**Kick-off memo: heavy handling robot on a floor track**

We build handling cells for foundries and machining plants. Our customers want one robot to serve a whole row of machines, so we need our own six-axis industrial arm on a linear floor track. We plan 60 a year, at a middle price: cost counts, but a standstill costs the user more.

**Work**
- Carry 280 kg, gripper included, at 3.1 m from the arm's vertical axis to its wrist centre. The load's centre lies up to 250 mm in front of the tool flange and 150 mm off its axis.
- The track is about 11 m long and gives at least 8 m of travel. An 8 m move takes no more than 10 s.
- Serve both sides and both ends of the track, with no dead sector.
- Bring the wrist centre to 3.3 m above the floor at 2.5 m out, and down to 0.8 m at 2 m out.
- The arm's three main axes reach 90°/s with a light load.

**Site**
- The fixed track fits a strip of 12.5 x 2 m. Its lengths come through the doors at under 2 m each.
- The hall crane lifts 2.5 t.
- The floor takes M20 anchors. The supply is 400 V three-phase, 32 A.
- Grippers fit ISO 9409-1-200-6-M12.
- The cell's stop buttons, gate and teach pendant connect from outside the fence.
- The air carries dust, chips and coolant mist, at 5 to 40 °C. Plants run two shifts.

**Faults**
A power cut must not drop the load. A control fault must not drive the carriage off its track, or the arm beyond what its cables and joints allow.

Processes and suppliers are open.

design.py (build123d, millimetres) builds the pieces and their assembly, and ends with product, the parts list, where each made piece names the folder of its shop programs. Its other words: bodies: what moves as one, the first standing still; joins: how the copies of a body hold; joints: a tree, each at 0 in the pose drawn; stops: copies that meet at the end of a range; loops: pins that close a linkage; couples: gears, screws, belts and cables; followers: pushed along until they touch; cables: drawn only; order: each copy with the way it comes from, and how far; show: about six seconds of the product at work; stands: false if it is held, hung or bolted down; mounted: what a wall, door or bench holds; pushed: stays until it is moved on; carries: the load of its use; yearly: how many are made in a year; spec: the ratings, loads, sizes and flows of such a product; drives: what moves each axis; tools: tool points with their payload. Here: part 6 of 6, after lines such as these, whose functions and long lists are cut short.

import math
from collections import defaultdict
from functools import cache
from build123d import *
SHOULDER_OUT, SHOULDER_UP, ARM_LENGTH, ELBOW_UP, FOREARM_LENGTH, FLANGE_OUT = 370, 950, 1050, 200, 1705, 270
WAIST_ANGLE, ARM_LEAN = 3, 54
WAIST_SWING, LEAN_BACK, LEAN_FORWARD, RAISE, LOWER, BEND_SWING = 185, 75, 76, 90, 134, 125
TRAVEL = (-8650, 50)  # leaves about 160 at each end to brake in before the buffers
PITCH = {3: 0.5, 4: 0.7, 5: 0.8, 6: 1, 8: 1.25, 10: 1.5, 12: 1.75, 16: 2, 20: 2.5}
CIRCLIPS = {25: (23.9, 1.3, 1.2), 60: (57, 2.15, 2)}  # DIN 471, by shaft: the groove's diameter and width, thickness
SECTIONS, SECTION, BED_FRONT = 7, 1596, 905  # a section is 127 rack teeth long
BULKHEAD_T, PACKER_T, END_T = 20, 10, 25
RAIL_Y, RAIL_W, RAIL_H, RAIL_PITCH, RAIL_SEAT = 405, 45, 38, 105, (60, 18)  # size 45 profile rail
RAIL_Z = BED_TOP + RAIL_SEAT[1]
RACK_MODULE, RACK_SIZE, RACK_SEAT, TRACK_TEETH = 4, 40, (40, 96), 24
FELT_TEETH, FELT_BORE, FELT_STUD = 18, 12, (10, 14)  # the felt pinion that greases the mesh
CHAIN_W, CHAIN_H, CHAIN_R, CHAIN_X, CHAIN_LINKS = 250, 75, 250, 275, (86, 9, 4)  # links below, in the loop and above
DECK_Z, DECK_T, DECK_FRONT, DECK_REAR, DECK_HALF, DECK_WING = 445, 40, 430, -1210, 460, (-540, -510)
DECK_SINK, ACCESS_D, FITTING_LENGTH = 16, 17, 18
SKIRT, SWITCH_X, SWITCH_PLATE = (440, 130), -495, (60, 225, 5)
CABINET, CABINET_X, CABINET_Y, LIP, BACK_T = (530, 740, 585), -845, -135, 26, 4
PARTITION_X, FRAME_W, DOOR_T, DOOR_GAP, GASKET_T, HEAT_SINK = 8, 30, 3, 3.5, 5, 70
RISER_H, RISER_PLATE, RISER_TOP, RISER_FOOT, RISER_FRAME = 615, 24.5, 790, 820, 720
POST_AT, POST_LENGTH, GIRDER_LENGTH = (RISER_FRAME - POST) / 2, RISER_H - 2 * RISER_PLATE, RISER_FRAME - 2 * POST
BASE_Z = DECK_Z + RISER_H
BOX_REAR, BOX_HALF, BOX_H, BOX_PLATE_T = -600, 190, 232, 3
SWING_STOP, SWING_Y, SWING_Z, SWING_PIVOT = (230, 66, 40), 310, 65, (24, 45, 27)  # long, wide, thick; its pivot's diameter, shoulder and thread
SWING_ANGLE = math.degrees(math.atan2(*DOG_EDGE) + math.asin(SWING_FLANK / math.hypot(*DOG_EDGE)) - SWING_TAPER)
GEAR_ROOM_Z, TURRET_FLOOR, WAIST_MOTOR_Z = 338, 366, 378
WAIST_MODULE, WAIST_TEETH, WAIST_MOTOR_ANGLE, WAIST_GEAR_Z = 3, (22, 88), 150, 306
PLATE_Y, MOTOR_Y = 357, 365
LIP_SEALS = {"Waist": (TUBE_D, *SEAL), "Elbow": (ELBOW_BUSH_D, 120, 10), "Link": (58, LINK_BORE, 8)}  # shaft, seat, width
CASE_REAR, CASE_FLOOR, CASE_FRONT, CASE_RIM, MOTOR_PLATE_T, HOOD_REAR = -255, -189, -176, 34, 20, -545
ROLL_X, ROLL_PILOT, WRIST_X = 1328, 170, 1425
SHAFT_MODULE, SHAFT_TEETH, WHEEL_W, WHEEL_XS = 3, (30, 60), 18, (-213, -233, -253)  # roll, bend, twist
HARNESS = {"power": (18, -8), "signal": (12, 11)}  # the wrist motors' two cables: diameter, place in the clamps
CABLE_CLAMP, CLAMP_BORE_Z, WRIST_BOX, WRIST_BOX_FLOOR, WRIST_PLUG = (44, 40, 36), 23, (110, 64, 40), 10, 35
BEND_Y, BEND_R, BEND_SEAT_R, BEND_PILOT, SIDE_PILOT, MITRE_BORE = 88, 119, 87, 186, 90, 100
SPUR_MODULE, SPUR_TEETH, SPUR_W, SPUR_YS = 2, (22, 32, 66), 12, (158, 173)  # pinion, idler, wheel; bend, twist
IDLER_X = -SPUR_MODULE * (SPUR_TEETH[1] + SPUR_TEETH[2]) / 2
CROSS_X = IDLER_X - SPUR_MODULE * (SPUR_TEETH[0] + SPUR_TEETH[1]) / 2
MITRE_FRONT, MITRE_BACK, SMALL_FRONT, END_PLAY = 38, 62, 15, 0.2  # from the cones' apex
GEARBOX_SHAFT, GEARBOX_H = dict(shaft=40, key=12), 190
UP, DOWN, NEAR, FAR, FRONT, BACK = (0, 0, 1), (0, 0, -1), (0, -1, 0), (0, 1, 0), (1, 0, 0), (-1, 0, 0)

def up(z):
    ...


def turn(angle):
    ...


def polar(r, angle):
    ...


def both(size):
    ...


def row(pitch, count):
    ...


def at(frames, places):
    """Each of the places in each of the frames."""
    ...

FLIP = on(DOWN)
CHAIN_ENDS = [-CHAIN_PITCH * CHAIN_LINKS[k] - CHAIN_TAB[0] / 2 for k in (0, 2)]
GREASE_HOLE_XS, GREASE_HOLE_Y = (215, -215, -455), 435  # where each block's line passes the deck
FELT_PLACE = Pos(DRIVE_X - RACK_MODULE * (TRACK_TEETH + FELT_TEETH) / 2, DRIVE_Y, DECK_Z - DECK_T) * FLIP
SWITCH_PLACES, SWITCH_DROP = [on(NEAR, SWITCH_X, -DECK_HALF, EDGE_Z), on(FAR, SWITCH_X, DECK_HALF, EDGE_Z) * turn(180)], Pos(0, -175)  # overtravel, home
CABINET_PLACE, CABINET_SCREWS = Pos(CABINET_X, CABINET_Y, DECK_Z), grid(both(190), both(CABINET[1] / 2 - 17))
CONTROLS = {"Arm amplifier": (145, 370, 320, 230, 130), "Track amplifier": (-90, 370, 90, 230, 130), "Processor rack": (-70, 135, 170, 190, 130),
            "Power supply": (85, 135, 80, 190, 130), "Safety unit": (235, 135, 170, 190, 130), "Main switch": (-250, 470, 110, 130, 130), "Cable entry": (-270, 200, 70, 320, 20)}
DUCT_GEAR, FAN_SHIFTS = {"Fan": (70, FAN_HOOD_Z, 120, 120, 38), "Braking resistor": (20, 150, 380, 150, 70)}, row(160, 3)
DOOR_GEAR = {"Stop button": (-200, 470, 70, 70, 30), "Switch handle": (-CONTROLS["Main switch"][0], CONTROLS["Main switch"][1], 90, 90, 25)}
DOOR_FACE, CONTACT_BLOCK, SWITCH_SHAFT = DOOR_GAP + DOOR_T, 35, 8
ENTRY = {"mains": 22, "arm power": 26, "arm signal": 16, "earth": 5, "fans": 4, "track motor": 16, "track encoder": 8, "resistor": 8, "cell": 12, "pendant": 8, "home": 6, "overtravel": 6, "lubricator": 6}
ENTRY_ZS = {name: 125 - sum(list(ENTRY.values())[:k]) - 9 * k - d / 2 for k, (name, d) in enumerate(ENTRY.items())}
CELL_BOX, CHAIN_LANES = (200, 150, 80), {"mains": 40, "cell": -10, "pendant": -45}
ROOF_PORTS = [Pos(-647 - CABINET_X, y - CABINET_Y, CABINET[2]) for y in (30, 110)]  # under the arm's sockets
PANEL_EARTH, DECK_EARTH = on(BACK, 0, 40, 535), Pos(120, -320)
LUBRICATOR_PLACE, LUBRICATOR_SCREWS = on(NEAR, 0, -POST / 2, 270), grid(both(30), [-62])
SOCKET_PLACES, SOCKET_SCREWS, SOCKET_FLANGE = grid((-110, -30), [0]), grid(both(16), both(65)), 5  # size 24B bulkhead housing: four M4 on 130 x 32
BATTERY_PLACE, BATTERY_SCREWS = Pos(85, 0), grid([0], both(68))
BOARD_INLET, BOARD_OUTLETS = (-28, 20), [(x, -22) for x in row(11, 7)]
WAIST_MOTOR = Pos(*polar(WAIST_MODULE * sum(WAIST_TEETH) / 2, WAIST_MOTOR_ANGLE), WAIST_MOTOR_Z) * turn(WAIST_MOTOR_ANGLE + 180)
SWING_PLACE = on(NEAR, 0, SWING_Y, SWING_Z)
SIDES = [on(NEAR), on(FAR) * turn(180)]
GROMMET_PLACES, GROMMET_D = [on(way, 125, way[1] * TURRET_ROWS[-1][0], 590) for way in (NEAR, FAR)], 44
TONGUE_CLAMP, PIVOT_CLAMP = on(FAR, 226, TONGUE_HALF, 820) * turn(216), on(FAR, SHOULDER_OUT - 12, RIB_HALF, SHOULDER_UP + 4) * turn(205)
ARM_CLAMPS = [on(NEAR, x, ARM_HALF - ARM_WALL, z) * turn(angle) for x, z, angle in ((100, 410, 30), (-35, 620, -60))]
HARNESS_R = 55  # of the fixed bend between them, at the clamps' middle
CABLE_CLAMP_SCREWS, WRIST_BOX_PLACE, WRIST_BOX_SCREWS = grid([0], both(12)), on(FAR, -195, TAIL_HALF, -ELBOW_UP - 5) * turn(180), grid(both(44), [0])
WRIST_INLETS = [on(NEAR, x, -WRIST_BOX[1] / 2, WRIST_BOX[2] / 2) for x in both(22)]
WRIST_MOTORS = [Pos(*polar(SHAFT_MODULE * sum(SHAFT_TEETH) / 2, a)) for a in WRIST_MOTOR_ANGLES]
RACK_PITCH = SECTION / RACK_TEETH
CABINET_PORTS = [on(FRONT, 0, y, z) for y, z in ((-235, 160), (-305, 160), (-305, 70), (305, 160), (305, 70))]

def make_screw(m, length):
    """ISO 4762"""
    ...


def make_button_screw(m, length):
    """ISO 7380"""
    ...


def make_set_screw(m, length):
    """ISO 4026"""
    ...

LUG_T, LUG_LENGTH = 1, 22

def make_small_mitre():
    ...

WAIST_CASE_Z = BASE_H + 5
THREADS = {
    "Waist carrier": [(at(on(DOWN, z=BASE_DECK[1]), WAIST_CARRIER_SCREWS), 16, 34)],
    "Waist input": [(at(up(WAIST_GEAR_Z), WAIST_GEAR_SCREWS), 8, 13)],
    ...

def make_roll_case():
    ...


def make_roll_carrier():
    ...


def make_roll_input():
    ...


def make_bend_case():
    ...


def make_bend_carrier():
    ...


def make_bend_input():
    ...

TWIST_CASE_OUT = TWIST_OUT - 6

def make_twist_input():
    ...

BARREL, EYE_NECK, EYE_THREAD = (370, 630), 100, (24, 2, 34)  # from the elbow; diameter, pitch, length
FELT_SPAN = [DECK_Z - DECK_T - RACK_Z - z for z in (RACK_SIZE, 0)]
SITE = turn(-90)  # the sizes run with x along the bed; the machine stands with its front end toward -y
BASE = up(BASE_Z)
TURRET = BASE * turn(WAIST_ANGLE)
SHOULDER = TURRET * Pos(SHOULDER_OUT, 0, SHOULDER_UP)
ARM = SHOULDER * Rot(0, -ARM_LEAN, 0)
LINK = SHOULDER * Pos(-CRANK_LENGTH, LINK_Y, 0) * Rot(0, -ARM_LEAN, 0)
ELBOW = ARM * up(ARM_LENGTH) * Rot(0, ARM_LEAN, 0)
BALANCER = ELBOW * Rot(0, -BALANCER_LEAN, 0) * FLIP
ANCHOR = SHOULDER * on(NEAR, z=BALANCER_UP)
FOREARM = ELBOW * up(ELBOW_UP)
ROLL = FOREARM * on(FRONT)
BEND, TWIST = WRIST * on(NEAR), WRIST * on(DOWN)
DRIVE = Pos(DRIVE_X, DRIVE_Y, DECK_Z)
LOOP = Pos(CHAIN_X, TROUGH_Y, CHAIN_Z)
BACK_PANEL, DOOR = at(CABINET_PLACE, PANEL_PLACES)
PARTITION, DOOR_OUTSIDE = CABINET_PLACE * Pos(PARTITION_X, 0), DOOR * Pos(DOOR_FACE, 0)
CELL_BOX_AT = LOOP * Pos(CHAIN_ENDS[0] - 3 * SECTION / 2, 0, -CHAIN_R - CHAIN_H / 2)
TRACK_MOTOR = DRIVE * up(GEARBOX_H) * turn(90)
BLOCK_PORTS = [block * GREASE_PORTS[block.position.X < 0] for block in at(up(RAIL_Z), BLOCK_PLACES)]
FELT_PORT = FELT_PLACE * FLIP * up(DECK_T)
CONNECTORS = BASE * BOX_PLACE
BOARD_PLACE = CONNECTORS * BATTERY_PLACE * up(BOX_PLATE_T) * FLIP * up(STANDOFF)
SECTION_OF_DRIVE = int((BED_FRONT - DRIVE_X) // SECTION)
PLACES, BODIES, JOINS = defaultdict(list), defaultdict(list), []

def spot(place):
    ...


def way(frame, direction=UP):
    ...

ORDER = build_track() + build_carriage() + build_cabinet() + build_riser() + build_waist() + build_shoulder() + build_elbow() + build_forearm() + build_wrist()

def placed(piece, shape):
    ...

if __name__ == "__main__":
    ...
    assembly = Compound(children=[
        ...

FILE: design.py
        *placed("Twist input", make_twist_input()),  # Twist input
        *placed("Bend case", make_bend_case()),  # Bend case
        *placed("Bend carrier", make_bend_carrier()),  # Bend carrier
        *placed("Bend input", make_bend_input()),  # Bend input
        *placed("Small mitre gear", make_small_mitre()),  # Small mitre gear
        *placed("Roll case", make_roll_case()),  # Roll case
        *placed("Roll carrier", make_roll_carrier()),  # Roll carrier
        *placed("Roll input", make_roll_input()),  # Roll input
        *placed("Screw M12x35", make_screw(12, 35)),  # Screw M12x35
        *placed("Screw M10x45", make_screw(10, 45)),  # Screw M10x45
        *placed("Screw M10x130", make_screw(10, 130)),  # Screw M10x130
        *placed("Screw M4x10", make_screw(4, 10)),  # Screw M4x10
        *placed("Screw M4x30", make_screw(4, 30)),  # Screw M4x30
        *placed("Button screw M5x12", make_button_screw(5, 12)),  # Button screw M5x12
        *placed("Button screw M4x12", make_button_screw(4, 12)),  # Button screw M4x12
        *placed("Button screw M5x10", make_button_screw(5, 10)),  # Button screw M5x10
        *placed("Screw M8x20", make_screw(8, 20)),  # Screw M8x20
        *placed("Button screw M8x16", make_button_screw(8, 16)),  # Button screw M8x16
        *placed("Button screw M6x12", make_button_screw(6, 12)),  # Button screw M6x12
        *placed("Button screw M4x8", make_button_screw(4, 8)),  # Button screw M4x8
        *placed("Button screw M6x10", make_button_screw(6, 10)),  # Button screw M6x10
        *placed("Screw M16x50", make_screw(16, 50)),  # Screw M16x50
        *placed("Screw M16x35", make_screw(16, 35)),  # Screw M16x35
        *placed("Screw M8x25", make_screw(8, 25)),  # Screw M8x25
        *placed("Screw M12x70", make_screw(12, 70)),  # Screw M12x70
        *placed("Screw M6x40", make_screw(6, 40)),  # Screw M6x40
        *placed("Screw M6x65", make_screw(6, 65)),  # Screw M6x65
        *placed("Screw M16x60", make_screw(16, 60)),  # Screw M16x60
        *placed("Screw M6x20", make_screw(6, 20)),  # Screw M6x20
        *placed("Screw M3x6", make_screw(3, 6)),  # Screw M3x6
        *placed("Screw M20x50", make_screw(20, 50)),  # Screw M20x50
        *placed("Screw M8x12", make_screw(8, 12)),  # Screw M8x12
        *placed("Screw M12x40", make_screw(12, 40)),  # Screw M12x40
        *placed("Screw M10x30", make_screw(10, 30)),  # Screw M10x30
        *placed("Set screw M6x10", make_set_screw(6, 10)),  # Set screw M6x10
        *placed("Set screw M10x12", make_set_screw(10, 12)),  # Set screw M10x12
        *placed("Screw M8x30", make_screw(8, 30)),  # Screw M8x30
        *placed("Button screw M8x20", make_button_screw(8, 20)),  # Button screw M8x20
        *placed("Screw M12x45", make_screw(12, 45)),  # Screw M12x45
        *placed("Screw M8x50", make_screw(8, 50)),  # Screw M8x50
        *placed("Screw M10x40", make_screw(10, 40)),  # Screw M10x40
    ])

# ================================================================ product
YELLOW, RED, WHITE, GREY, BLACK, OLIVE = "#f2d21b paint", "#d0121c paint", "#eef1f4 paint", "#363b40 paint", "#15161a paint", "#7d8a4c paint"
OXIDE, STEEL = "blackened steel", "steel"
S235, S355, DC01, IRON, A356, ALLOY, C45 = "mild steel S235", "structural steel S355", "steel DC01", "ductile iron", "aluminium A356", "alloy steel 42CrMo4", "steel C45"
CASE_STEEL = "case-hardening steel 16MnCr5"
MADE = [
    (S235, WHITE, ["Foot plate", "Bed beam", "Bulkhead", "End bulkhead", "Packer", "Rail seat", "Rack seat", "Cover bridge", "Track cover", "Outrigger", "Switch vane", "Block spacer", "Switch plate", "Chain bracket"]),
    (ALLOY, WHITE, ["Waist dog"]),
    (S355, WHITE, ["End plate"]),
    (S355, OXIDE, ["Swing stop"]),
    (DC01, WHITE, ["Trough", "Skirt", "Cable box"]),
    (S235, OLIVE, ["Carriage plate"]),
    (DC01, "#c4c55a paint", ["Cable box lid"]),
    (DC01, "#26292d paint", ["Cabinet shell", "Cabinet floor", "Cabinet partition", "Door frame", "Cabinet door", "Cabinet back", "Fan hood"]),
    (S235, RED, ["Riser foot", "Riser top", "Riser post", "Riser girder"]),
    (IRON, GREY, ["Base"]),
    (DC01, GREY, ["Connector plate", "Base cover", "Blanking plate"]),
    (S235, BLACK, ["Fork plate", "Fork loop"]),
    (IRON, YELLOW, ["Turret", "Shoulder plate", "Lower arm", "Crank", "Rear link", "Wrist body", "Wrist head"]),
    (A356, YELLOW, ["Forearm", "Extension", "Wrist cover"]),
    (DC01, YELLOW, ["Motor hood", "Hood back"]),
    (S235, YELLOW, ["Motor guard", "Clamp plate"]),
    ("aluminium 6061-T6", "aluminium", ["Motor plate", "Link cap"]),
    ("aluminium 6061-T6", "#858ca3 paint", ["Elbow cap"]),
    (C45, OXIDE, ["Rack", "Tool flange"]),
    (S355, STEEL, ["Cable tube", "Roll tube", "Bend tube", "Twist tube", "Roll coupling", "Bend coupling", "Twist coupling", "Elbow sleeve", "Cross spacer", "Head spacer", "Bearing retainer", "Bearing keeper"]),
    (C45, STEEL, ["Hub journal", "Elbow washer", "Elbow shim", "Link washer", "Shaft washer", "Bearing cartridge", "Gear holder"]),
    (ALLOY, STEEL, ["Elbow shaft", "Elbow bush", "Elbow spacer", "Crank pin", "Tail pin", "Tail bush", "Link spacer", "Balancer pin"]),
    ("phosphor bronze", "bronze", ["Steady bush", "Twist collar"]),
    (CASE_STEEL, STEEL, ["Track pinion", "Waist pinion", "Waist gear", "End pinion", "Middle pinion", "Rear pinion", "Roll wheel", "Shaft wheel", "Bend spindle", "Twist spindle",
                         "Bend input shaft", "Twist input shaft", "Bend cross shaft", "Twist cross shaft", "Idler", "Idler stud", "Bend wheel", "Twist wheel", "Transfer shaft", "Head shaft"]),
    ("FR4", "green", ["Battery board"]),
]
RATIOS = {"track": 15, "waist": 40, "shoulder": 228, "elbow": 260, "roll": 81, "bend": 30, "twist": 19}
# Bought units: name, then each part with its finish and grams. The arm's reducers and the balancer are built to the robot maker's order,
# and their sizes and masses are estimates
UNITS = [
    ("AC servo motor 400 V 5.5 kW 40 Nm (115 peak) 4000 rpm, 18 A, with 90 V brake and absolute encoder", [("Large stator", BLACK, 22000), ("Large rotor", STEEL, 9000), ("Large encoder", "#d81f45 plastic", 900)]),
    ("AC servo motor 400 V 2.7 kW 12 Nm (32 peak) 4000 rpm, 7 A, with 90 V brake and absolute encoder", [("Small stator", BLACK, 9000), ("Small rotor", STEEL, 3500), ("Small encoder", "#d81f45 plastic", 500)]),
    ("planetary gearbox size 142, 15:1, 450 Nm", [("Gearbox case", "aluminium", 11000), ("Gearbox output", STEEL, 4500), ("Gearbox input", STEEL, 1500)]),
    ("hollow cycloidal reducer size 500C, 40:1, 4900 Nm, with main bearings and seals", [("Waist case", BLACK, 60000), ("Waist carrier", STEEL, 85000), ("Waist input", STEEL, 5000)]),
    ("cycloidal reducer size 900, 228:1, 9000 Nm, with main bearings and seals", [("Shoulder case", BLACK, 35000), ("Shoulder carrier", STEEL, 60000), ("Shoulder input", STEEL, 3000)]),
    ("cycloidal reducer size 900, 260:1, 9000 Nm, with main bearings and seals", [("Elbow case", BLACK, 35000), ("Elbow carrier", STEEL, 60000), ("Elbow input", STEEL, 3000)]),
    ("hollow cycloidal reducer size 200, 81:1, 1960 Nm, with main bearings and seals", [("Roll case", BLACK, 12000), ("Roll carrier", STEEL, 15000), ("Roll input", STEEL, 1000)]),
    ("hollow cycloidal reducer size 160, 30:1, 1700 Nm, with main bearings and seals", [("Bend case", BLACK, 7000), ("Bend carrier", STEEL, 8000), ("Bend input", STEEL, 900)]),
    ("cycloidal reducer size 100, 19:1, 1000 Nm, with main bearings and seals", [("Twist case", BLACK, 7500), ("Twist carrier", OXIDE, 5500), ("Twist input", STEEL, 800)]),
    ("nitrogen tension gas spring 30 kN, stroke 90, with gauge, charging valve, bushed clevis and screwed-on bushed eye", [("Balancer barrel", BLACK, 8500), ("Balancer eye", BLACK, 2200), ("Balancer rod", "chrome", 3500)]),
    ("profile rail guide size 45", [("Rail", OXIDE, 16600), ("Front rail", OXIDE, 3400), ("Rear rail", OXIDE, 13200), ("Runner block", STEEL, 3200)]),
    ("cellular urethane buffer 125 x 250, M12, 2.8 kJ", [("Buffer", "#d6d04a rubber", 2100)]),
    ("felt lubricating pinion m4, 18 teeth, on its hollow axle M10", [("Felt axle", STEEL, 150), ("Felt pinion", "grey felt", 60)]),
    ("push-in grease line fitting 6 mm, M6", [("Line fitting M6", "brass", 10)]),
    ("push-in grease line fitting 6 mm, M10", [("Line fitting M10", "brass", 20)]),
    ("energy chain 75 x 250, R 250", [("Chain run", "#222228 plastic", 30000), ("Chain loop", "#222228 plastic", 4600)]),
    ("inductive position sensor 24 V, 8 mm range, two channels", [("Limit switch", "#222228 plastic", 300)]),
    ("electric grease pump 24 V 30 W with 2 l reservoir and seven-outlet progressive distributor", [("Lubricator", BLACK, 3800), ("Reservoir", "#dfe3ee plastic", 1900)]),
    ("six-axis servo amplifier 400 V 15 kVA with brake outputs and gasketed through-wall heat sink", [("Arm amplifier", "aluminium", 14000)]),
    ("servo amplifier 400 V 80 A peak with brake output and gasketed through-wall heat sink", [("Track amplifier", "aluminium", 4500)]),
    ("robot processor rack 24 V 60 W", [("Processor rack", "#f2d21b plastic", 2800)]),
    ("power supply 400 V to 24 V 240 W with input fuses and current limit", [("Power supply", "aluminium", 1300)]),
    ("two-channel safety unit with contactors 400 V 40 A", [("Safety unit", "grey plastic", 3000)]),
    ("enclosed braking resistor 16 ohm 2000 W, IP54, with thermal cut-out", [("Braking resistor", "aluminium", 6500)]),
    ("ring lug DIN 46234 6-10", [("Earth lug", "zinc steel", 3)]),
    ("fan 120 x 38, 24 V 8 W, with guard", [("Fan", "black plastic", 300)]),
    ("emergency stop button, two channels", [("Stop button", "red plastic", 150)]),
    ("main switch with breaker 400 V 40 A, shrouded terminals and extension shaft", [("Main switch", "black plastic", 1400)]),
    ("lockable door-interlock handle for an 8 mm shaft", [("Switch handle", "black plastic", 250)]),
    ("cable entry frame IP54 with clamping grommets", [("Cable entry", "black plastic", 450)]),
    ("self-adhesive EPDM foam gasket 20 x 5", [("Door gasket", "black rubber", 40)]),
    ("corner hinge 60, die-cast zinc", [("Hinge foot", "zinc steel", 130), ("Hinge leaf", "zinc steel", 120)]),
    ("connection box IP65 with glands and keyed sockets for 400 V 32 A, cell circuits and teach pendant", [("Cell box", WHITE, 2200)]),
    ("industrial connector size 24B with hood, keyed", [("Socket", "#5a6066 paint", 650)]),
    ("battery box 6 V with four D cells", [("Battery box", "#363b40 plastic", 800)]),
    ("conduit clamp 56", [("Conduit clamp", "#222228 plastic", 450)]),
    ("split twin cable clamp 18 and 12 with rubber liner", [("Cable clamp", "black plastic", 70)]),
    ("motor junction box IP65 with keyed power and signal plugs and six glands", [("Wrist box", BLACK, 600)]),
    ("hard polyurethane stop pad 80 x 50 x 20, bonded to a steel plate", [("Stop pad", "#5a2a14 rubber", 280)]),
    ("shoulder screw ISO 7379 24 x 45, M20", [("Shoulder screw", OXIDE, 340)]),
    ("hardened and lapped mitre gear m3, 30 teeth, with splined bore 30", [("Large mitre gear", STEEL, 560)]),
    ("hardened and lapped mitre gear m3, 30 teeth, with splined bore 30 and journal 40", [("Transfer mitre gear", STEEL, 610)]),
    ("hardened and lapped mitre gear m2.5, 20 teeth, bore 15 with keyway", [("Small mitre gear", STEEL, 130)]),
    ("eyebolt DIN 580 M20", [("Eyebolt M20", OXIDE, 450)]),
    ("eyebolt DIN 580 M8", [("Eyebolt M8", "zinc steel", 30)]),
    ("grease nipple DIN 71412 M8", [("Grease nipple", OXIDE, 6)]),
    ("parallel key DIN 6885 5x5x16", [("Key 5", STEEL, 3)]),
    ("parallel key DIN 6885 8x7x16", [("Key 8", STEEL, 6)]),
    ("parallel key DIN 6885 14x9x36", [("Key 14", STEEL, 33)]),
    ("circlip DIN 471 25 x 1.2", [("Circlip 25", OXIDE, 2)]),
    ("circlip DIN 471 60 x 2", [("Circlip 60", OXIDE, 13)]),
    ("needle thrust bearing AXK1528 with two washers AS1528", [("Thrust bearing", STEEL, 11)]),
    ("needle thrust bearing AXK3047 with two washers AS3047", [("Large thrust bearing", STEEL, 24)]),
    ("sintered bronze thrust washer 15 x 28 x 1.5", [("Thrust washer", "bronze", 5)]),
    *[("radial lip seal NBR {} x {} x {}".format(*size), [(f"{name} seal", "black rubber", grams)]) for (name, size), grams in zip(LIP_SEALS.items(), (70, 55, 18))],
    ("cable grommet 44 x 30, long", [("Grommet", "black rubber", 35)]),
    ("cable grommet 44 x 30", [("Panel grommet", "black rubber", 20)]),
    ("split cable sleeve 90 with tie", [("Harness sleeve", "black plastic", 28)]),
    ("closed cable sleeve 44", [("Blind plug", "black rubber", 50)]),
    ("drawn cup needle bearing HK1512", [("Needle bearing HK1512", STEEL, 11)]),
    ("drawn cup needle bearing HK3012", [("Needle bearing HK3012", STEEL, 23)]),
    ("tapered roller bearing 33017", [("Inner ring 33017", STEEL, 900), ("Outer ring 33017", STEEL, 850)]),
    ("tapered roller bearing pair 33010", [("Inner ring 33010 pair", STEEL, 470), ("Outer ring 33010 pair", STEEL, 430)]),
    ("sealed ball bearing pair 6012", [("Inner ring 6012 pair", STEEL, 360), ("Outer ring 6012 pair", STEEL, 480)]),
    ("cylindrical roller bearing NCF 1844, C0 365 kN, filled with solid lubricant", [("Inner ring 1844", STEEL, 1400), ("Outer ring 1844", STEEL, 1600)]),
    ("sealed ball bearing 6906", [("Inner ring 6906", STEEL, 22), ("Outer ring 6906", STEEL, 28)]),
    ("ball bearing 6908", [("Inner ring 6908", STEEL, 50), ("Outer ring 6908", STEEL, 65)]),
    ("ball bearing 6002", [("Inner ring 6002", STEEL, 12), ("Outer ring 6002", STEEL, 18)]),
]
STANDARD = {"Hex bolt M20x50": "ISO4017 M20x50", "Washer M20": "ISO7089 M20", "Washer M24": "ISO7089 M24", "Set screw M6x10": "ISO4026 M6x10", "Nut M8": "ISO4032 M8", "Dowel": "ISO2338 12x30",
            "Hex bolt M12x60": "ISO4017 M12x60", "Nut M12": "ISO4032 M12", "Standoff": "STANDOFF M3x10", "O-ring": "ORING 119x2.5",
            "Nut M6": "ISO4032 M6", "Clinch nut": "CLINCH M4", "Earth stud": "STUD M6x16", "Long dowel": "ISO2338 12x50", "Set screw M10x12": "ISO4026 M10x12"}
STANDARD.update({name: name.replace("Button screw", "ISO7380").replace("Screw", "ISO4762") for name in PLACES if name.startswith(("Screw", "Button screw"))})
STUDS = {"Buffer": (12, END_T), "Line fitting M6": (6, 6), "Line fitting M10": (10, 10), "Felt axle": FELT_STUD,
         "Eyebolt M20": (20, 30), "Eyebolt M8": (8, 12), "Grease nipple": (8, 6), "Shoulder screw": (20, SWING_PIVOT[2])}

PIECES = {name: {"folder": name.lower().replace(" ", "_"), "material": material, "finish": finish} for material, finish, names in MADE for name in names}
PIECES.update({name: {"bought": bought, "finish": finish, "grams": grams} for bought, parts in UNITS for name, finish, grams in parts})
PIECES.update({name: {"bought": bought, "finish": "black rubber" if name == "O-ring" else OXIDE} for name, bought in STANDARD.items()})
for name, threads in THREADS.items():
    PIECES[name]["threads"] = [{"male": False, "d": m, "pitch": PITCH[m], "from": spot(p), "to": spot(p * up(-depth))} for places, m, depth in threads for p in places]
for name, (m, length) in STUDS.items():
    PIECES[name]["threads"] = [{"male": True, "d": m, "pitch": PITCH[m], "from": [0, 0, 0], "to": [0, 0, -length]}]
for name, male, beyond in (("Balancer barrel", True, 0), ("Balancer eye", False, 4)):
    PIECES[name]["threads"] = [{"male": male, "d": EYE_THREAD[0], "pitch": EYE_THREAD[1], "from": [0, 0, EYE_NECK], "to": [0, 0, EYE_NECK - EYE_THREAD[2] - beyond]}]
for name, material in (("Chain run", "PA6-GF30"), ("Chain loop", "PA6-GF30"), ("Buffer", "TPU"), ("Stop pad", "TPU"), ("Door gasket", "foam"),
                       *[(name, "rubber NBR") for name in PIECES if name.lower().endswith(("seal", "grommet", "plug"))]):
    PIECES[name]["material"] = material
for d in CIRCLIPS:
    PIECES[f"Circlip {d}"].update(material="spring steel", flexible=True)


def hinge(name, on_body, moves, frame, axis=UP, swing=None):
    return {"name": name, "type": "hinge", "on": on_body, "moves": moves, "at": spot(frame), "axis": way(frame, axis), **({"range": list(swing)} if swing else {})}


def spindle(body, on_body, frame):
    return hinge(body, on_body, body, frame)


def geared(follows, drive, ratio, follower, driver, **words):
    return {"follows": follows, "drive": drive, "ratio": ratio, "between": [follower, driver], **words}


JOINTS = [
    {"name": "track", "type": "slide", "on": "track", "moves": "carriage", "at": [0, RAIL_Y, RAIL_Z + RAIL_H], "axis": FRONT, "range": TRAVEL},
    hinge("waist", "carriage", "turret", TURRET * up(WAIST_CASE_Z), UP, [a - WAIST_ANGLE for a in both(WAIST_SWING)]),
    {**hinge("swing stop", "carriage", "swing stop", BASE * SWING_PLACE * up(SWING_STOP[2] / 2), UP, (0, 2 * SWING_ANGLE)), "holds_by": "load"},
    # Shoulder and elbow reach their ends only together: the controller keeps the angle between the two arms from FOLDED to STRETCHED,
    # and the wrist clear of riser and track. Each range is given by itself
    hinge("shoulder", "turret", "lower arm", SHOULDER, FAR, (ARM_LEAN - LEAN_BACK, ARM_LEAN + LEAN_FORWARD)),
    hinge("elbow", "turret", "crank", SHOULDER, NEAR, (-LOWER, RAISE)),
    hinge("elbow pivot", "lower arm", "forearm", ELBOW, NEAR),
    hinge("link pivot", "crank", "rear link", LINK, NEAR),
    hinge("roll", "forearm", "wrist", ROLL * up(WRIST_X), UP, both(360)),
    hinge("bend", "wrist", "head", BEND * up(BEND_Y), UP, [a + 90 for a in both(BEND_SWING)]),
    hinge("twist", "head", "flange", TWIST * up(TWIST_CASE_OUT), UP, both(360)),
    hinge("balancer pivot", "lower arm", "balancer barrel", ELBOW, NEAR),
    {"name": "balancer stroke", "type": "slide", "on": "balancer barrel", "moves": "balancer rod", "at": spot(BALANCER * up(BARREL[1])), "axis": way(BALANCER), "range": [-50, 40]},
    spindle("track pinion", "carriage", DRIVE),
    spindle("track rotor", "carriage", DRIVE * up(GEARBOX_H)),
    spindle("felt pinion", "carriage", FELT_PLACE * up(FELT_SPAN[0]) * FLIP),
    spindle("waist gear", "turret", TURRET * up(WAIST_GEAR_Z)),
    spindle("waist rotor", "turret", TURRET * WAIST_MOTOR),
    spindle("shoulder rotor", "turret", SHOULDER * SIDES[1] * up(MOTOR_Y)),
    spindle("elbow rotor", "turret", SHOULDER * SIDES[0] * up(MOTOR_Y)),
    spindle("roll shaft", "forearm", ROLL * up(CASE_FLOOR)),
    *[spindle(f"{name} shaft", "wrist", ROLL * up(WRIST_X)) for name in ("bend", "twist")],
    *[spindle(f"{name} rotor", "forearm", ROLL * place * up(CASE_REAR)) for name, place in zip(("roll", "bend", "twist"), WRIST_MOTORS)],
    *[spindle(f"{name} {stage}", "wrist", BEND * Pos(x, 0, y)) for name, y in zip(("bend", "twist"), SPUR_YS) for stage, x in (("cross", CROSS_X), ("idler", IDLER_X), ("wheel", 0))],
    spindle("head shaft", "head", TWIST * up(MITRE_BACK)),
]
MOTOR_STAGE, IDLER_STAGE, PINION_STAGE = -SHAFT_TEETH[1] / SHAFT_TEETH[0], -SPUR_TEETH[2] / SPUR_TEETH[1], -SPUR_TEETH[1] / SPUR_TEETH[0]
# The wrist is a differential: the bend motor also turns with roll, and the twist train with roll and bend.
# Each couple gives only its own axis's share
COUPLES = [
    geared("track pinion", "track", -360 / (RACK_PITCH * TRACK_TEETH), "Track pinion-1", f"Rack-{SECTION_OF_DRIVE + 1}"),  # it runs on all seven racks
    geared("felt pinion", "track pinion", -TRACK_TEETH / FELT_TEETH, "Felt pinion-1", "Track pinion-1"),
    geared("track rotor", "track pinion", RATIOS["track"], "Gearbox input-1", "Gearbox output-1", unit=True),
    geared("waist gear", "waist", RATIOS["waist"], "Waist input-1", "Waist carrier-1", unit=True),
    geared("waist rotor", "waist gear", -WAIST_TEETH[1] / WAIST_TEETH[0], "Waist pinion-1", "Waist gear-1"),
    geared("shoulder rotor", "shoulder", -RATIOS["shoulder"], "Shoulder input-1", "Shoulder case-1", unit=True),
    geared("elbow rotor", "elbow", -RATIOS["elbow"], "Elbow input-1", "Elbow case-1", unit=True),
    geared("roll shaft", "roll", -RATIOS["roll"], "Roll input-1", "Roll carrier-1", unit=True),
    geared("roll rotor", "roll shaft", MOTOR_STAGE, "End pinion-1", "Roll wheel-1"),
    geared("bend wheel", "bend", RATIOS["bend"], "Bend input-1", "Bend case-1", unit=True),
    geared("bend idler", "bend wheel", IDLER_STAGE, "Idler-2", "Bend wheel-1"),
    geared("bend cross", "bend idler", PINION_STAGE, "Bend cross shaft-1", "Idler-2"),
    geared("bend shaft", "bend cross", 1, "Large mitre gear-3", "Large mitre gear-2"),
    geared("bend rotor", "bend shaft", MOTOR_STAGE, "Middle pinion-1", "Shaft wheel-1"),
    geared("head shaft", "twist", -RATIOS["twist"], "Twist input-1", "Twist carrier-1", unit=True),
    geared("twist wheel", "head shaft", -1, "Transfer mitre gear-1", "Large mitre gear-1"),
    geared("twist idler", "twist wheel", IDLER_STAGE, "Idler-1", "Twist wheel-1"),
    geared("twist cross", "twist idler", PINION_STAGE, "Twist cross shaft-1", "Idler-1"),
    geared("twist shaft", "twist cross", 1, "Small mitre gear-2", "Small mitre gear-1"),
    geared("twist rotor", "twist shaft", MOTOR_STAGE, "Rear pinion-1", "Shaft wheel-2"),
]
# Joint, motor, rated and peak at the joint, speed. Weight and payload ask up to 7900 Nm of the elbow,
# and 7500 Nm of the shoulder, of which the balancer takes 2650. Rated torques are for lifting, at 85% in the reducer; top speeds are not reached at full load.
# With the payload's centre at its furthest offset the elbow needs 8600 Nm, and holds them with 33 of the motor's 40 Nm.
# The bend's rated torque also counts four gear pairs at 98% each. The amplifier limits the elbow's motor to 100 Nm and the bend's to 25, for the peaks given here.
DRIVES = [("track", "Large", 1, 8000, 18000, 1000), ("waist", "Large", 2, 4900, 12250, 110), ("shoulder", "Large", 3, 7700, 22000, 105), ("elbow", "Large", 4, 8800, 22000, 92),
          ("roll", "Small", 1, 1650, 3900, 125), ("bend", "Small", 2, 1690, 3900, 125), ("twist", "Small", 3, 950, 2400, 205)]
COUPLED = {"bend": {"with": "roll"}, "twist": {"with": "bend"}}  # the twist motor turns with roll too
PAYLOAD = 280

# Supply rails
#   400 V three-phase, 26 A: the cell's lockable isolator outside the fence, cell box, chain, cable entry, main switch and breaker on the partition, safety unit;
#   from its inlet to the power supply, through its two contactors to both amplifiers
#   earth: the supply's earth core to the partition's stud, and from there to door, back panel and deck; to the arm by the earth core of each motor lead;
#   the bed is bonded to the plant's earth at a floor anchor
#   24 V, 10 A: power supply, to processor rack, safety unit, three fans, both track sensors and lubricator
#   90 V, 3 A: the amplifiers' brake outputs, in the motors' power leads
#   5 V: the amplifiers' encoder inputs, in the encoder leads; 6 V from the battery box through the battery board keeps all seven encoders' counts,
#   the track's by way of the signal socket, the arm amplifier and a link to the track amplifier
# Loads
#   track motor and brake (18 A, 50 A peak): track amplifier, 4 mm2 lead; its encoder: track amplifier; home sensor: processor rack
#   waist, shoulder and elbow motors and brakes (18 A, 50 A peak): arm amplifier, power socket, 4 mm2 leads through the cable tube
#   roll, bend and twist motors and brakes (7 A, 20 A peak): arm amplifier, power socket, one cable of 1.5 mm2 cores through the cable tube and the lower arm to the wrist box
#   the arm's six encoders: arm amplifier, signal socket, screened leads beside the power leads
#   braking resistor: the amplifiers' common DC link
#   the cell's stop buttons and gate, and the teach pendant's stop button and enabling switch (all outside the fence, plugged into the cell box, through the chain),
#   the door's stop button and the overtravel sensor: two channels each to the safety unit, which drops both contactors and all brakes
#   the pendant's data and the cell's fieldbus: the same two leads, passed on by the safety unit to the processor rack
# Heat: the fans blow 390 m3/h over the heat sinks (550 W, 4 K) and then the braking resistor (2 kW at most, 15 K more); 150 W stay in the sealed room, 17 K over its 1.6 m2
def cable(d, *runs):
    """A lead through runs of (body, frame, points); a point may bring its own direction."""
    points = [(body, (frame * Pos(*p[:3])).position, way(frame, p[3]) if p[3:] else None) for body, frame, run in runs for p in run]
    through = []
    for k, (body, point, heading) in enumerate(points):
        legs = [(b[1] - a[1]).normalized() for a, b in zip(points[max(k - 1, 0):], points[max(k - 1, 0) + 1:k + 2])]
        through.append([body, [round(v, 2) for v in point], heading or [round(v, 4) for v in sum(legs, Vector()).normalized()]])
    return {"d": d, "finish": "black rubber", "through": through}


def arm_lead(d, x, y, *runs):
    """From a socket, under the base's deck and up through the cable tube at x, y"""
    socket = 110 if d < 14 else 30
    base = [(BOX_REAR + 18, socket + y / 3, BOX_H / 2 - x, FRONT), (-370, 1.6 * y + 30, 52 - x, FRONT), (x - 50, y, 26 - 0.8 * x, FRONT), (x, y, 76 - 0.8 * x, UP)]
    return cable(d, ("carriage", BASE, base), ("turret", TURRET, [(x, y, WAIST_MOTOR_Z + 15, UP)]), *runs)


def shoulder_lead(d, x, y, side):
    power = d > 10
    port = GROMMET_PLACES[0].position + Vector(0, 0, -4.5 if power else 8.5)
    plug = (SHOULDER_OUT, side * (MOTOR_Y + (226 if power else 275)), SHOULDER_UP - (158 if power else 96), UP)
    outside = [(175, side * 465, port.Z + 12), (320, side * (565 if power else 600), port.Z + (95 if power else 115))]
    return arm_lead(d, x, y, ("turret", TURRET, [(45 + x, y + side * 75, port.Z - 55), *[(port.X, side * out, port.Z, (0, side, 0)) for out in (285, 355)], *outside, plug]))


def harness(name, y, inlet):
    """From the cable tube through four clamps to the wrist box, with a free bight at the shoulder and one at the elbow. There it wears a braided aramid sleeve, which isn't drawn"""
    d, lane = HARNESS[name]
    clamped = [(lane, s * (CABLE_CLAMP[1] / 2 + 5), CLAMP_BORE_Z, FAR) for s in both(1)]
    lower, upper = at(ARM, ARM_CLAMPS)
    bend = [("lower arm", upper * Pos(HARNESS_R, *clamped[0][1:3]) * turn(angle), [(lane - HARNESS_R, 0, 0, FAR)]) for angle in (120, 80, 40)]
    return arm_lead(d, 0, y, ("turret", TURRET, [(65 - lane, 56, 590), (140 - lane, 54, 715)]), *[("turret", TURRET * place, clamped) for place in (TONGUE_CLAMP, PIVOT_CLAMP)],
                    ("lower arm", ARM, [(175, 100 + 2 * lane, 150, UP)]), ("lower arm", lower, clamped), *bend, ("lower arm", upper, clamped),
                    ("lower arm", ARM, [(80 + lane / 2, 100 + lane, 745), (-80, 75 + lane, 890), (-235 - lane, 80 + lane, 1050 + lane, UP)]),
                    ("forearm", FOREARM * WRIST_BOX_PLACE * inlet, [(0, 0, WRIST_PLUG + z, DOWN) for z in (20, 0)]))


def wrist_lead(d, lane, motor):
    """From the wrist box to a motor's or an encoder's plug"""
    power = d > 10
    plug = (CASE_REAR - MOTOR_PLATE_T - (173 if power else 218), motor.position.X, motor.position.Y - (79 if power else 73), UP)
    gland, z = (WRIST_BOX_PLACE * Pos(37 if power else 13, WRIST_BOX[1] / 2, lane)).position, -138 if power else -126
    run = [(x, gland.Y, z, BACK) for x in (gland.X - z + gland.Z, plug[0] + 70)]
    return cable(d, ("forearm", FOREARM, [(*gland, UP), *run, (plug[0] + 8, (gland.Y + 2 * plug[1]) / 3, z + 12), plug]))


def terminal(name, y=0, top=True):
    """A plug on a control unit's front."""
    across, z, _, high, deep = (CONTROLS | DUCT_GEAR)[name]
    return -BACK_T - deep - 14, across + y, z + (high / 2 - 25) * (1 if top else -1)


def bight(d, start, end):
    """The points of a lead that leaves start toward the door, crosses in front of the units and comes back to end."""
    across = Vector(0, end[1] - start[1], end[2] - start[2])
    r, heading = min(3.5 * d, 0.45 * across.length), across.normalized()
    corners = [Vector(start) + heading * r, Vector(end) - heading * r]
    return [(*start, BACK), *[(min(start[0], end[0]) - r, p.Y, p.Z, tuple(heading)) for p in corners], (*end, FRONT)]


def wire(d, start, end):
    """A lead inside the cabinet"""
    return cable(d, ("carriage", PARTITION, bight(d, start, end)))


def entry(lead):
    y, z = CONTROLS["Cable entry"][0], CONTROLS["Cable entry"][1] + ENTRY_ZS[lead]
    return [(x, y, z, BACK) for x in (10, -30)]


def entering(lead, end, *runs):
    """A lead that comes along its runs into the duct, and goes through the cable entry to a terminal"""
    through = entry(lead)
    return cable(ENTRY[lead], *runs, ("carriage", PARTITION, through + bight(ENTRY[lead], (end[0], *through[0][1:3]), end)))


def through_port(k, shift=0):
    port = CABINET_PORTS[k].position
    return "carriage", BACK_PANEL, [(x, port.Y + shift, port.Z, BACK) for x in (25, -20)]


def across_duct(lead):
    return "carriage", PARTITION, [(95, y, entry(lead)[0][2], NEAR) for y in (200, -190)]


def chain_lead(lead, port, end):
    y = CHAIN_LANES[lead]
    loop = [(x, y, z, (-z / CHAIN_R, 0, x / CHAIN_R)) for x, z in (polar(CHAIN_R, a) for a in row(45, 5))]
    return entering(lead, end, ("track", CELL_BOX_AT, [(CELL_BOX[0] / 2 + 25, y, CHAIN_H / 2, FRONT)]), ("track", LOOP, [(CHAIN_ENDS[0], y, -CHAIN_R, FRONT)]),
                    ("carriage", LOOP, loop + [(CHAIN_ENDS[1], y, CHAIN_R, BACK)]), port)


def sensor_lead(place):
    return "carriage", place * SWITCH_DROP, [(0, 23, 18, FAR), (0, 200, 18, FAR)]


def earth_lead(*runs):
    return {**cable(ENTRY["earth"], *runs), "finish": "#8fb52a plastic"}


def from_lug(place):
    return "carriage", place, [(LUG_LENGTH, 0, 3.4, FRONT), (LUG_LENGTH + 35, 0, 45, UP)]


def into_lug(place):
    return "carriage", place, [(LUG_LENGTH + 35, 0, 45, DOWN), (LUG_LENGTH, 0, 3.4, BACK)]


def fan_terminal(k):
    y, z, _, _, deep = DUCT_GEAR["Fan"]
    return -BACK_T - deep, y + FAN_SHIFTS[k] + 48, z - 48


def grease_line(k, port, hole_x=None):
    """From the distributor's outlet k along the deck, round the back of the riser if its port is on the far side, and down through the deck"""
    lane, z, end = RISER_FOOT / 2 + 5 + 6 * (6 - k), DECK_Z + 30, port.position
    points = [(*(PUMP * Pos(9 * k - 7, -91, 75)).position, DOWN), (POST_AT - 45, -lane, z + 10, BACK)]
    if end.Y > 0:
        points += [(40 - lane, -lane, z, BACK), (-lane, 40 - lane, z, FAR), (-lane, lane - 60, z, FAR)]
    if not hole_x:
        points[-1:] = [(-lane, 240, z, FAR), (-lane - 50, 285, z + 15, BACK), (end.X + 45, 285, z + 15, BACK), (end.X, end.Y - 45, z + 35, FAR)]
    else:
        y, onward = math.copysign(GREASE_HOLE_Y, end.Y), math.copysign(1, end.X - hole_x)
        points += [(hole_x + 35, -lane, z, BACK)] if end.Y < 0 > hole_x else []
        points += [(40 - lane, lane, z, FRONT), (hole_x - 35, lane, z, FRONT)] if end.Y > 0 and hole_x > -lane else []
        points += [(hole_x, y, DECK_Z - depth, DOWN) for depth in (0, DECK_T)]
        points += [(x, 1.03 * y, DECK_Z - DECK_T - 25, BACK) for x in (hole_x - 30, end.X + 150)] if onward * (end.X - hole_x) > 200 else []
    return {**cable(6, ("carriage", Pos(), points), ("carriage", port, [(0, 0, FITTING_LENGTH, DOWN)])), "finish": "#e08a1e plastic"}


PUMP = Pos(POST_AT, -POST_AT, DECK_Z + RISER_PLATE) * LUBRICATOR_PLACE
MAIN_EARTH, BACK_EARTH = (panel * PANEL_EARTH * up(BACK_T) for panel in (PARTITION, BACK_PANEL))
CABLES = [
    chain_lead("mains", through_port(0), terminal("Main switch", -25)),
    chain_lead("cell", through_port(1, 5), terminal("Safety unit", -20, False)),
    chain_lead("pendant", through_port(1, -7), terminal("Safety unit", 5, False)),
    earth_lead(("carriage", PARTITION, [(*terminal("Main switch", 5), BACK), (-175, -200, 525, FAR)]), into_lug(MAIN_EARTH)),
    earth_lead(from_lug(MAIN_EARTH), into_lug(DOOR_OUTSIDE * PANEL_EARTH * up(DOOR_T))),
    earth_lead(from_lug(BACK_EARTH), ("carriage", PARTITION, [(150, -200, 450), *entry("earth"), (-70, -175, 350, UP), (-70, -175, 480, UP), (-70, -120, 530, FAR)]), into_lug(MAIN_EARTH)),

    earth_lead(from_lug(BACK_EARTH), ("carriage", PARTITION, [(170, -300, 450), (177, -340, 160, DOWN)]), into_lug(CABINET_PLACE * DECK_EARTH)),
    entering("resistor", terminal("Track amplifier", 0, False), ("carriage", BACK_PANEL, [(*terminal("Braking resistor", -160), BACK)])),
    wire(8, terminal("Track amplifier", 2), terminal("Arm amplifier", -110)),
    wire(4, terminal("Track amplifier", -28), terminal("Arm amplifier", -135)),
    wire(14, terminal("Main switch", 20, False), terminal("Safety unit", 50)),
    cable(6, ("carriage", DOOR_OUTSIDE, [(-CONTACT_BLOCK, *DOOR_GEAR["Stop button"][:2], BACK), (-60, -150, 440, FAR), (-30, 250, 425, FAR), (-30, 310, 360, DOWN), (-30, 250, 280, NEAR)]),  # by the hinge side
          ("carriage", PARTITION, [(-235, 190, 215, FAR), (*terminal("Safety unit", 20), FRONT)])),
    wire(14, terminal("Safety unit", -10), terminal("Arm amplifier", 65)),
    wire(12, terminal("Safety unit", -35), terminal("Track amplifier", 20, False)),
    wire(8, terminal("Safety unit", -60), terminal("Power supply", 0, False)),
    wire(6, terminal("Power supply", 15), terminal("Safety unit", 55, False)),
    wire(6, terminal("Power supply", -15), terminal("Processor rack", 20)),
    wire(6, terminal("Processor rack", 55), terminal("Arm amplifier", -60, False)),
    wire(6, terminal("Processor rack", -10, False), terminal("Track amplifier", -20, False)),
    wire(6, terminal("Processor rack", 40, False), terminal("Safety unit", 30, False)),
    entering("fans", terminal("Power supply"), ("carriage", BACK_PANEL, [(*fan_terminal(0), BACK)])),
    *[cable(4, ("carriage", BACK_PANEL, bight(4, fan_terminal(k), fan_terminal(k + 1)))) for k in range(2)],
    entering("track motor", terminal("Track amplifier", 20), ("carriage", TRACK_MOTOR, [(0, -158, 226, NEAR), (-90, -215, 120)]), through_port(3, -5), across_duct("track motor")),
    entering("track encoder", terminal("Track amplifier", -15), ("carriage", TRACK_MOTOR, [(0, -96, 275, NEAR), (-100, -170, 160)]), through_port(3, 8), across_duct("track encoder")),
    entering("overtravel", terminal("Safety unit", -55, False), sensor_lead(SWITCH_PLACES[0]), through_port(2, -6)),
    entering("home", terminal("Processor rack", -50, False), sensor_lead(SWITCH_PLACES[1]), ("carriage", up(DECK_Z), [(SWITCH_X, 400, 70, NEAR)]), through_port(4), across_duct("home")),
    entering("lubricator", terminal("Power supply", -20, False), ("carriage", up(DECK_Z), [(POST_AT - 175, -445, 303, BACK), (40, -420, 180), (-80, -420, 70), (-400, -430, 60)]), through_port(2, 6)),
    *[entering(lead, terminal("Arm amplifier", y), ("carriage", CABINET_PLACE * port, [(0, 0, BASE_Z + BOX_H / 2 - 59 - DECK_Z - CABINET[2], DOWN), (0, 0, -20, DOWN)]),
               ("carriage", PARTITION, [(x, 30, 370), (x, -160, entry(lead)[0][2], NEAR)])) for lead, port, x, y in zip(("arm power", "arm signal"), ROOF_PORTS, (115, 145), (-50, 10))],
    *[grease_line(k, port, x) for k, (port, x) in enumerate(zip(BLOCK_PORTS[::2] + BLOCK_PORTS[::-2], GREASE_HOLE_XS + GREASE_HOLE_XS[::-1]))],
    grease_line(6, FELT_PORT),
    cable(4, ("carriage", CONNECTORS * BATTERY_PLACE, [(0, 48, BOX_PLATE_T, DOWN), (0, 48, -25, DOWN)]), ("carriage", BOARD_PLACE, [(-14, -14, 45), (*BOARD_INLET, 8, DOWN)])),
    *[cable(3, ("carriage", BOARD_PLACE, [(x, y, 8, UP)]), ("carriage", CONNECTORS * SOCKET_PLACES[0], [(100, 30, -85 - x / 2), (-x / 3, 40, -17, UP)])) for x, y in BOARD_OUTLETS],
    arm_lead(16, -20, -27, ("turret", TURRET, [(-110, -75, 480)]), ("turret", TURRET * WAIST_MOTOR, [(0, -138, 206, UP)])),
    arm_lead(8, -20, 27, ("turret", TURRET, [(-35, -10, 540), (-130, -75, 650)]), ("turret", TURRET * WAIST_MOTOR, [(0, -96, 275, FAR)])),
    shoulder_lead(16, 0, -27, -1), shoulder_lead(8, 0, 27, -1), shoulder_lead(16, 20, -27, 1), shoulder_lead(8, 20, 27, 1),
    *[harness(name, y, inlet) for name, y, inlet in zip(HARNESS, (-6, 12), WRIST_INLETS)],
    *[wrist_lead(d, lane, motor) for d in (11, 7) for lane, motor in zip((20, 8, 32), WRIST_MOTORS)],
]


def sited(item):
    """Turns every point and direction in a list or table from the bed's frame into the product's."""
    if isinstance(item, dict):
        return {word: sited(value) for word, value in item.items()}
    if not isinstance(item, (list, tuple)):
        return item
    return way(SITE, item) if len(item) == 3 and all(isinstance(v, (int, float)) for v in item) else [sited(v) for v in item]


product = {
    "name": "Six-axis parallel-link robot, 280 kg at 3.1 m, on a floor track",
    "yearly": 60,
    "pieces": PIECES,
    "bodies": dict(BODIES),
    "joins": JOINS,
    "joints": sited(JOINTS),
    "loops": sited([{"between": ["rear link", "forearm"], "at": spot(LINK * up(ARM_LENGTH)), "axis": way(LINK, NEAR)},
                    {"between": ["balancer rod", "turret"], "at": spot(ANCHOR), "axis": way(ANCHOR)}]),
    "stops": [{"joint": "swing stop", "at": angle, "between": ["Swing stop-1", "Base-1"]} for angle in (0, 2 * SWING_ANGLE)],
    "followers": [{"joint": "swing stop", "between": ["Swing stop-1", "Waist dog-1"], "pushed": True}],
    "couples": COUPLES,
    "drives": [{"joint": joint, "by": [f"{size} stator-{n}", f"{size} rotor-{n}"], "rated": rated, "peak": peak, "speed": speed, "brake": True, **COUPLED.get(joint, {})}
               for joint, size, n, rated, peak, speed in DRIVES],
    "tools": sited([{"on": "Tool flange-1", "at": spot(TWIST * up(FLANGE_OUT)), "payload_kg": PAYLOAD}]),
    "cables": sited(CABLES),
    "order": sited(ORDER),
    "show": [{"move": {"track": -1500, "waist": -80, "shoulder": 60, "elbow": 10, "bend": -10}, "seconds": 2},
             {"move": {"shoulder": 105, "elbow": -35, "bend": 35, "twist": 90}, "seconds": 1.2},
             {"move": {"shoulder": 55, "elbow": 15, "bend": -15}, "seconds": 1},
             {"move": {"track": -4800, "waist": 110, "shoulder": 80, "elbow": -10, "roll": 90, "bend": 130, "twist": -90}, "seconds": 3.5}],
    "carries": [{"on": ["Tool flange-1"], "newtons": round(9.81 * PAYLOAD)}],
    "stands": False,
    "mounted": [f"Foot plate-{k + 1}" for k in range(2 * SECTIONS)],
    "spec": {"grams": 6400000, "volts": 400, "watts": 18000},  # the arm's 1600 kg, and an estimated 4800 kg of track, carriage, cabinet and riser
}
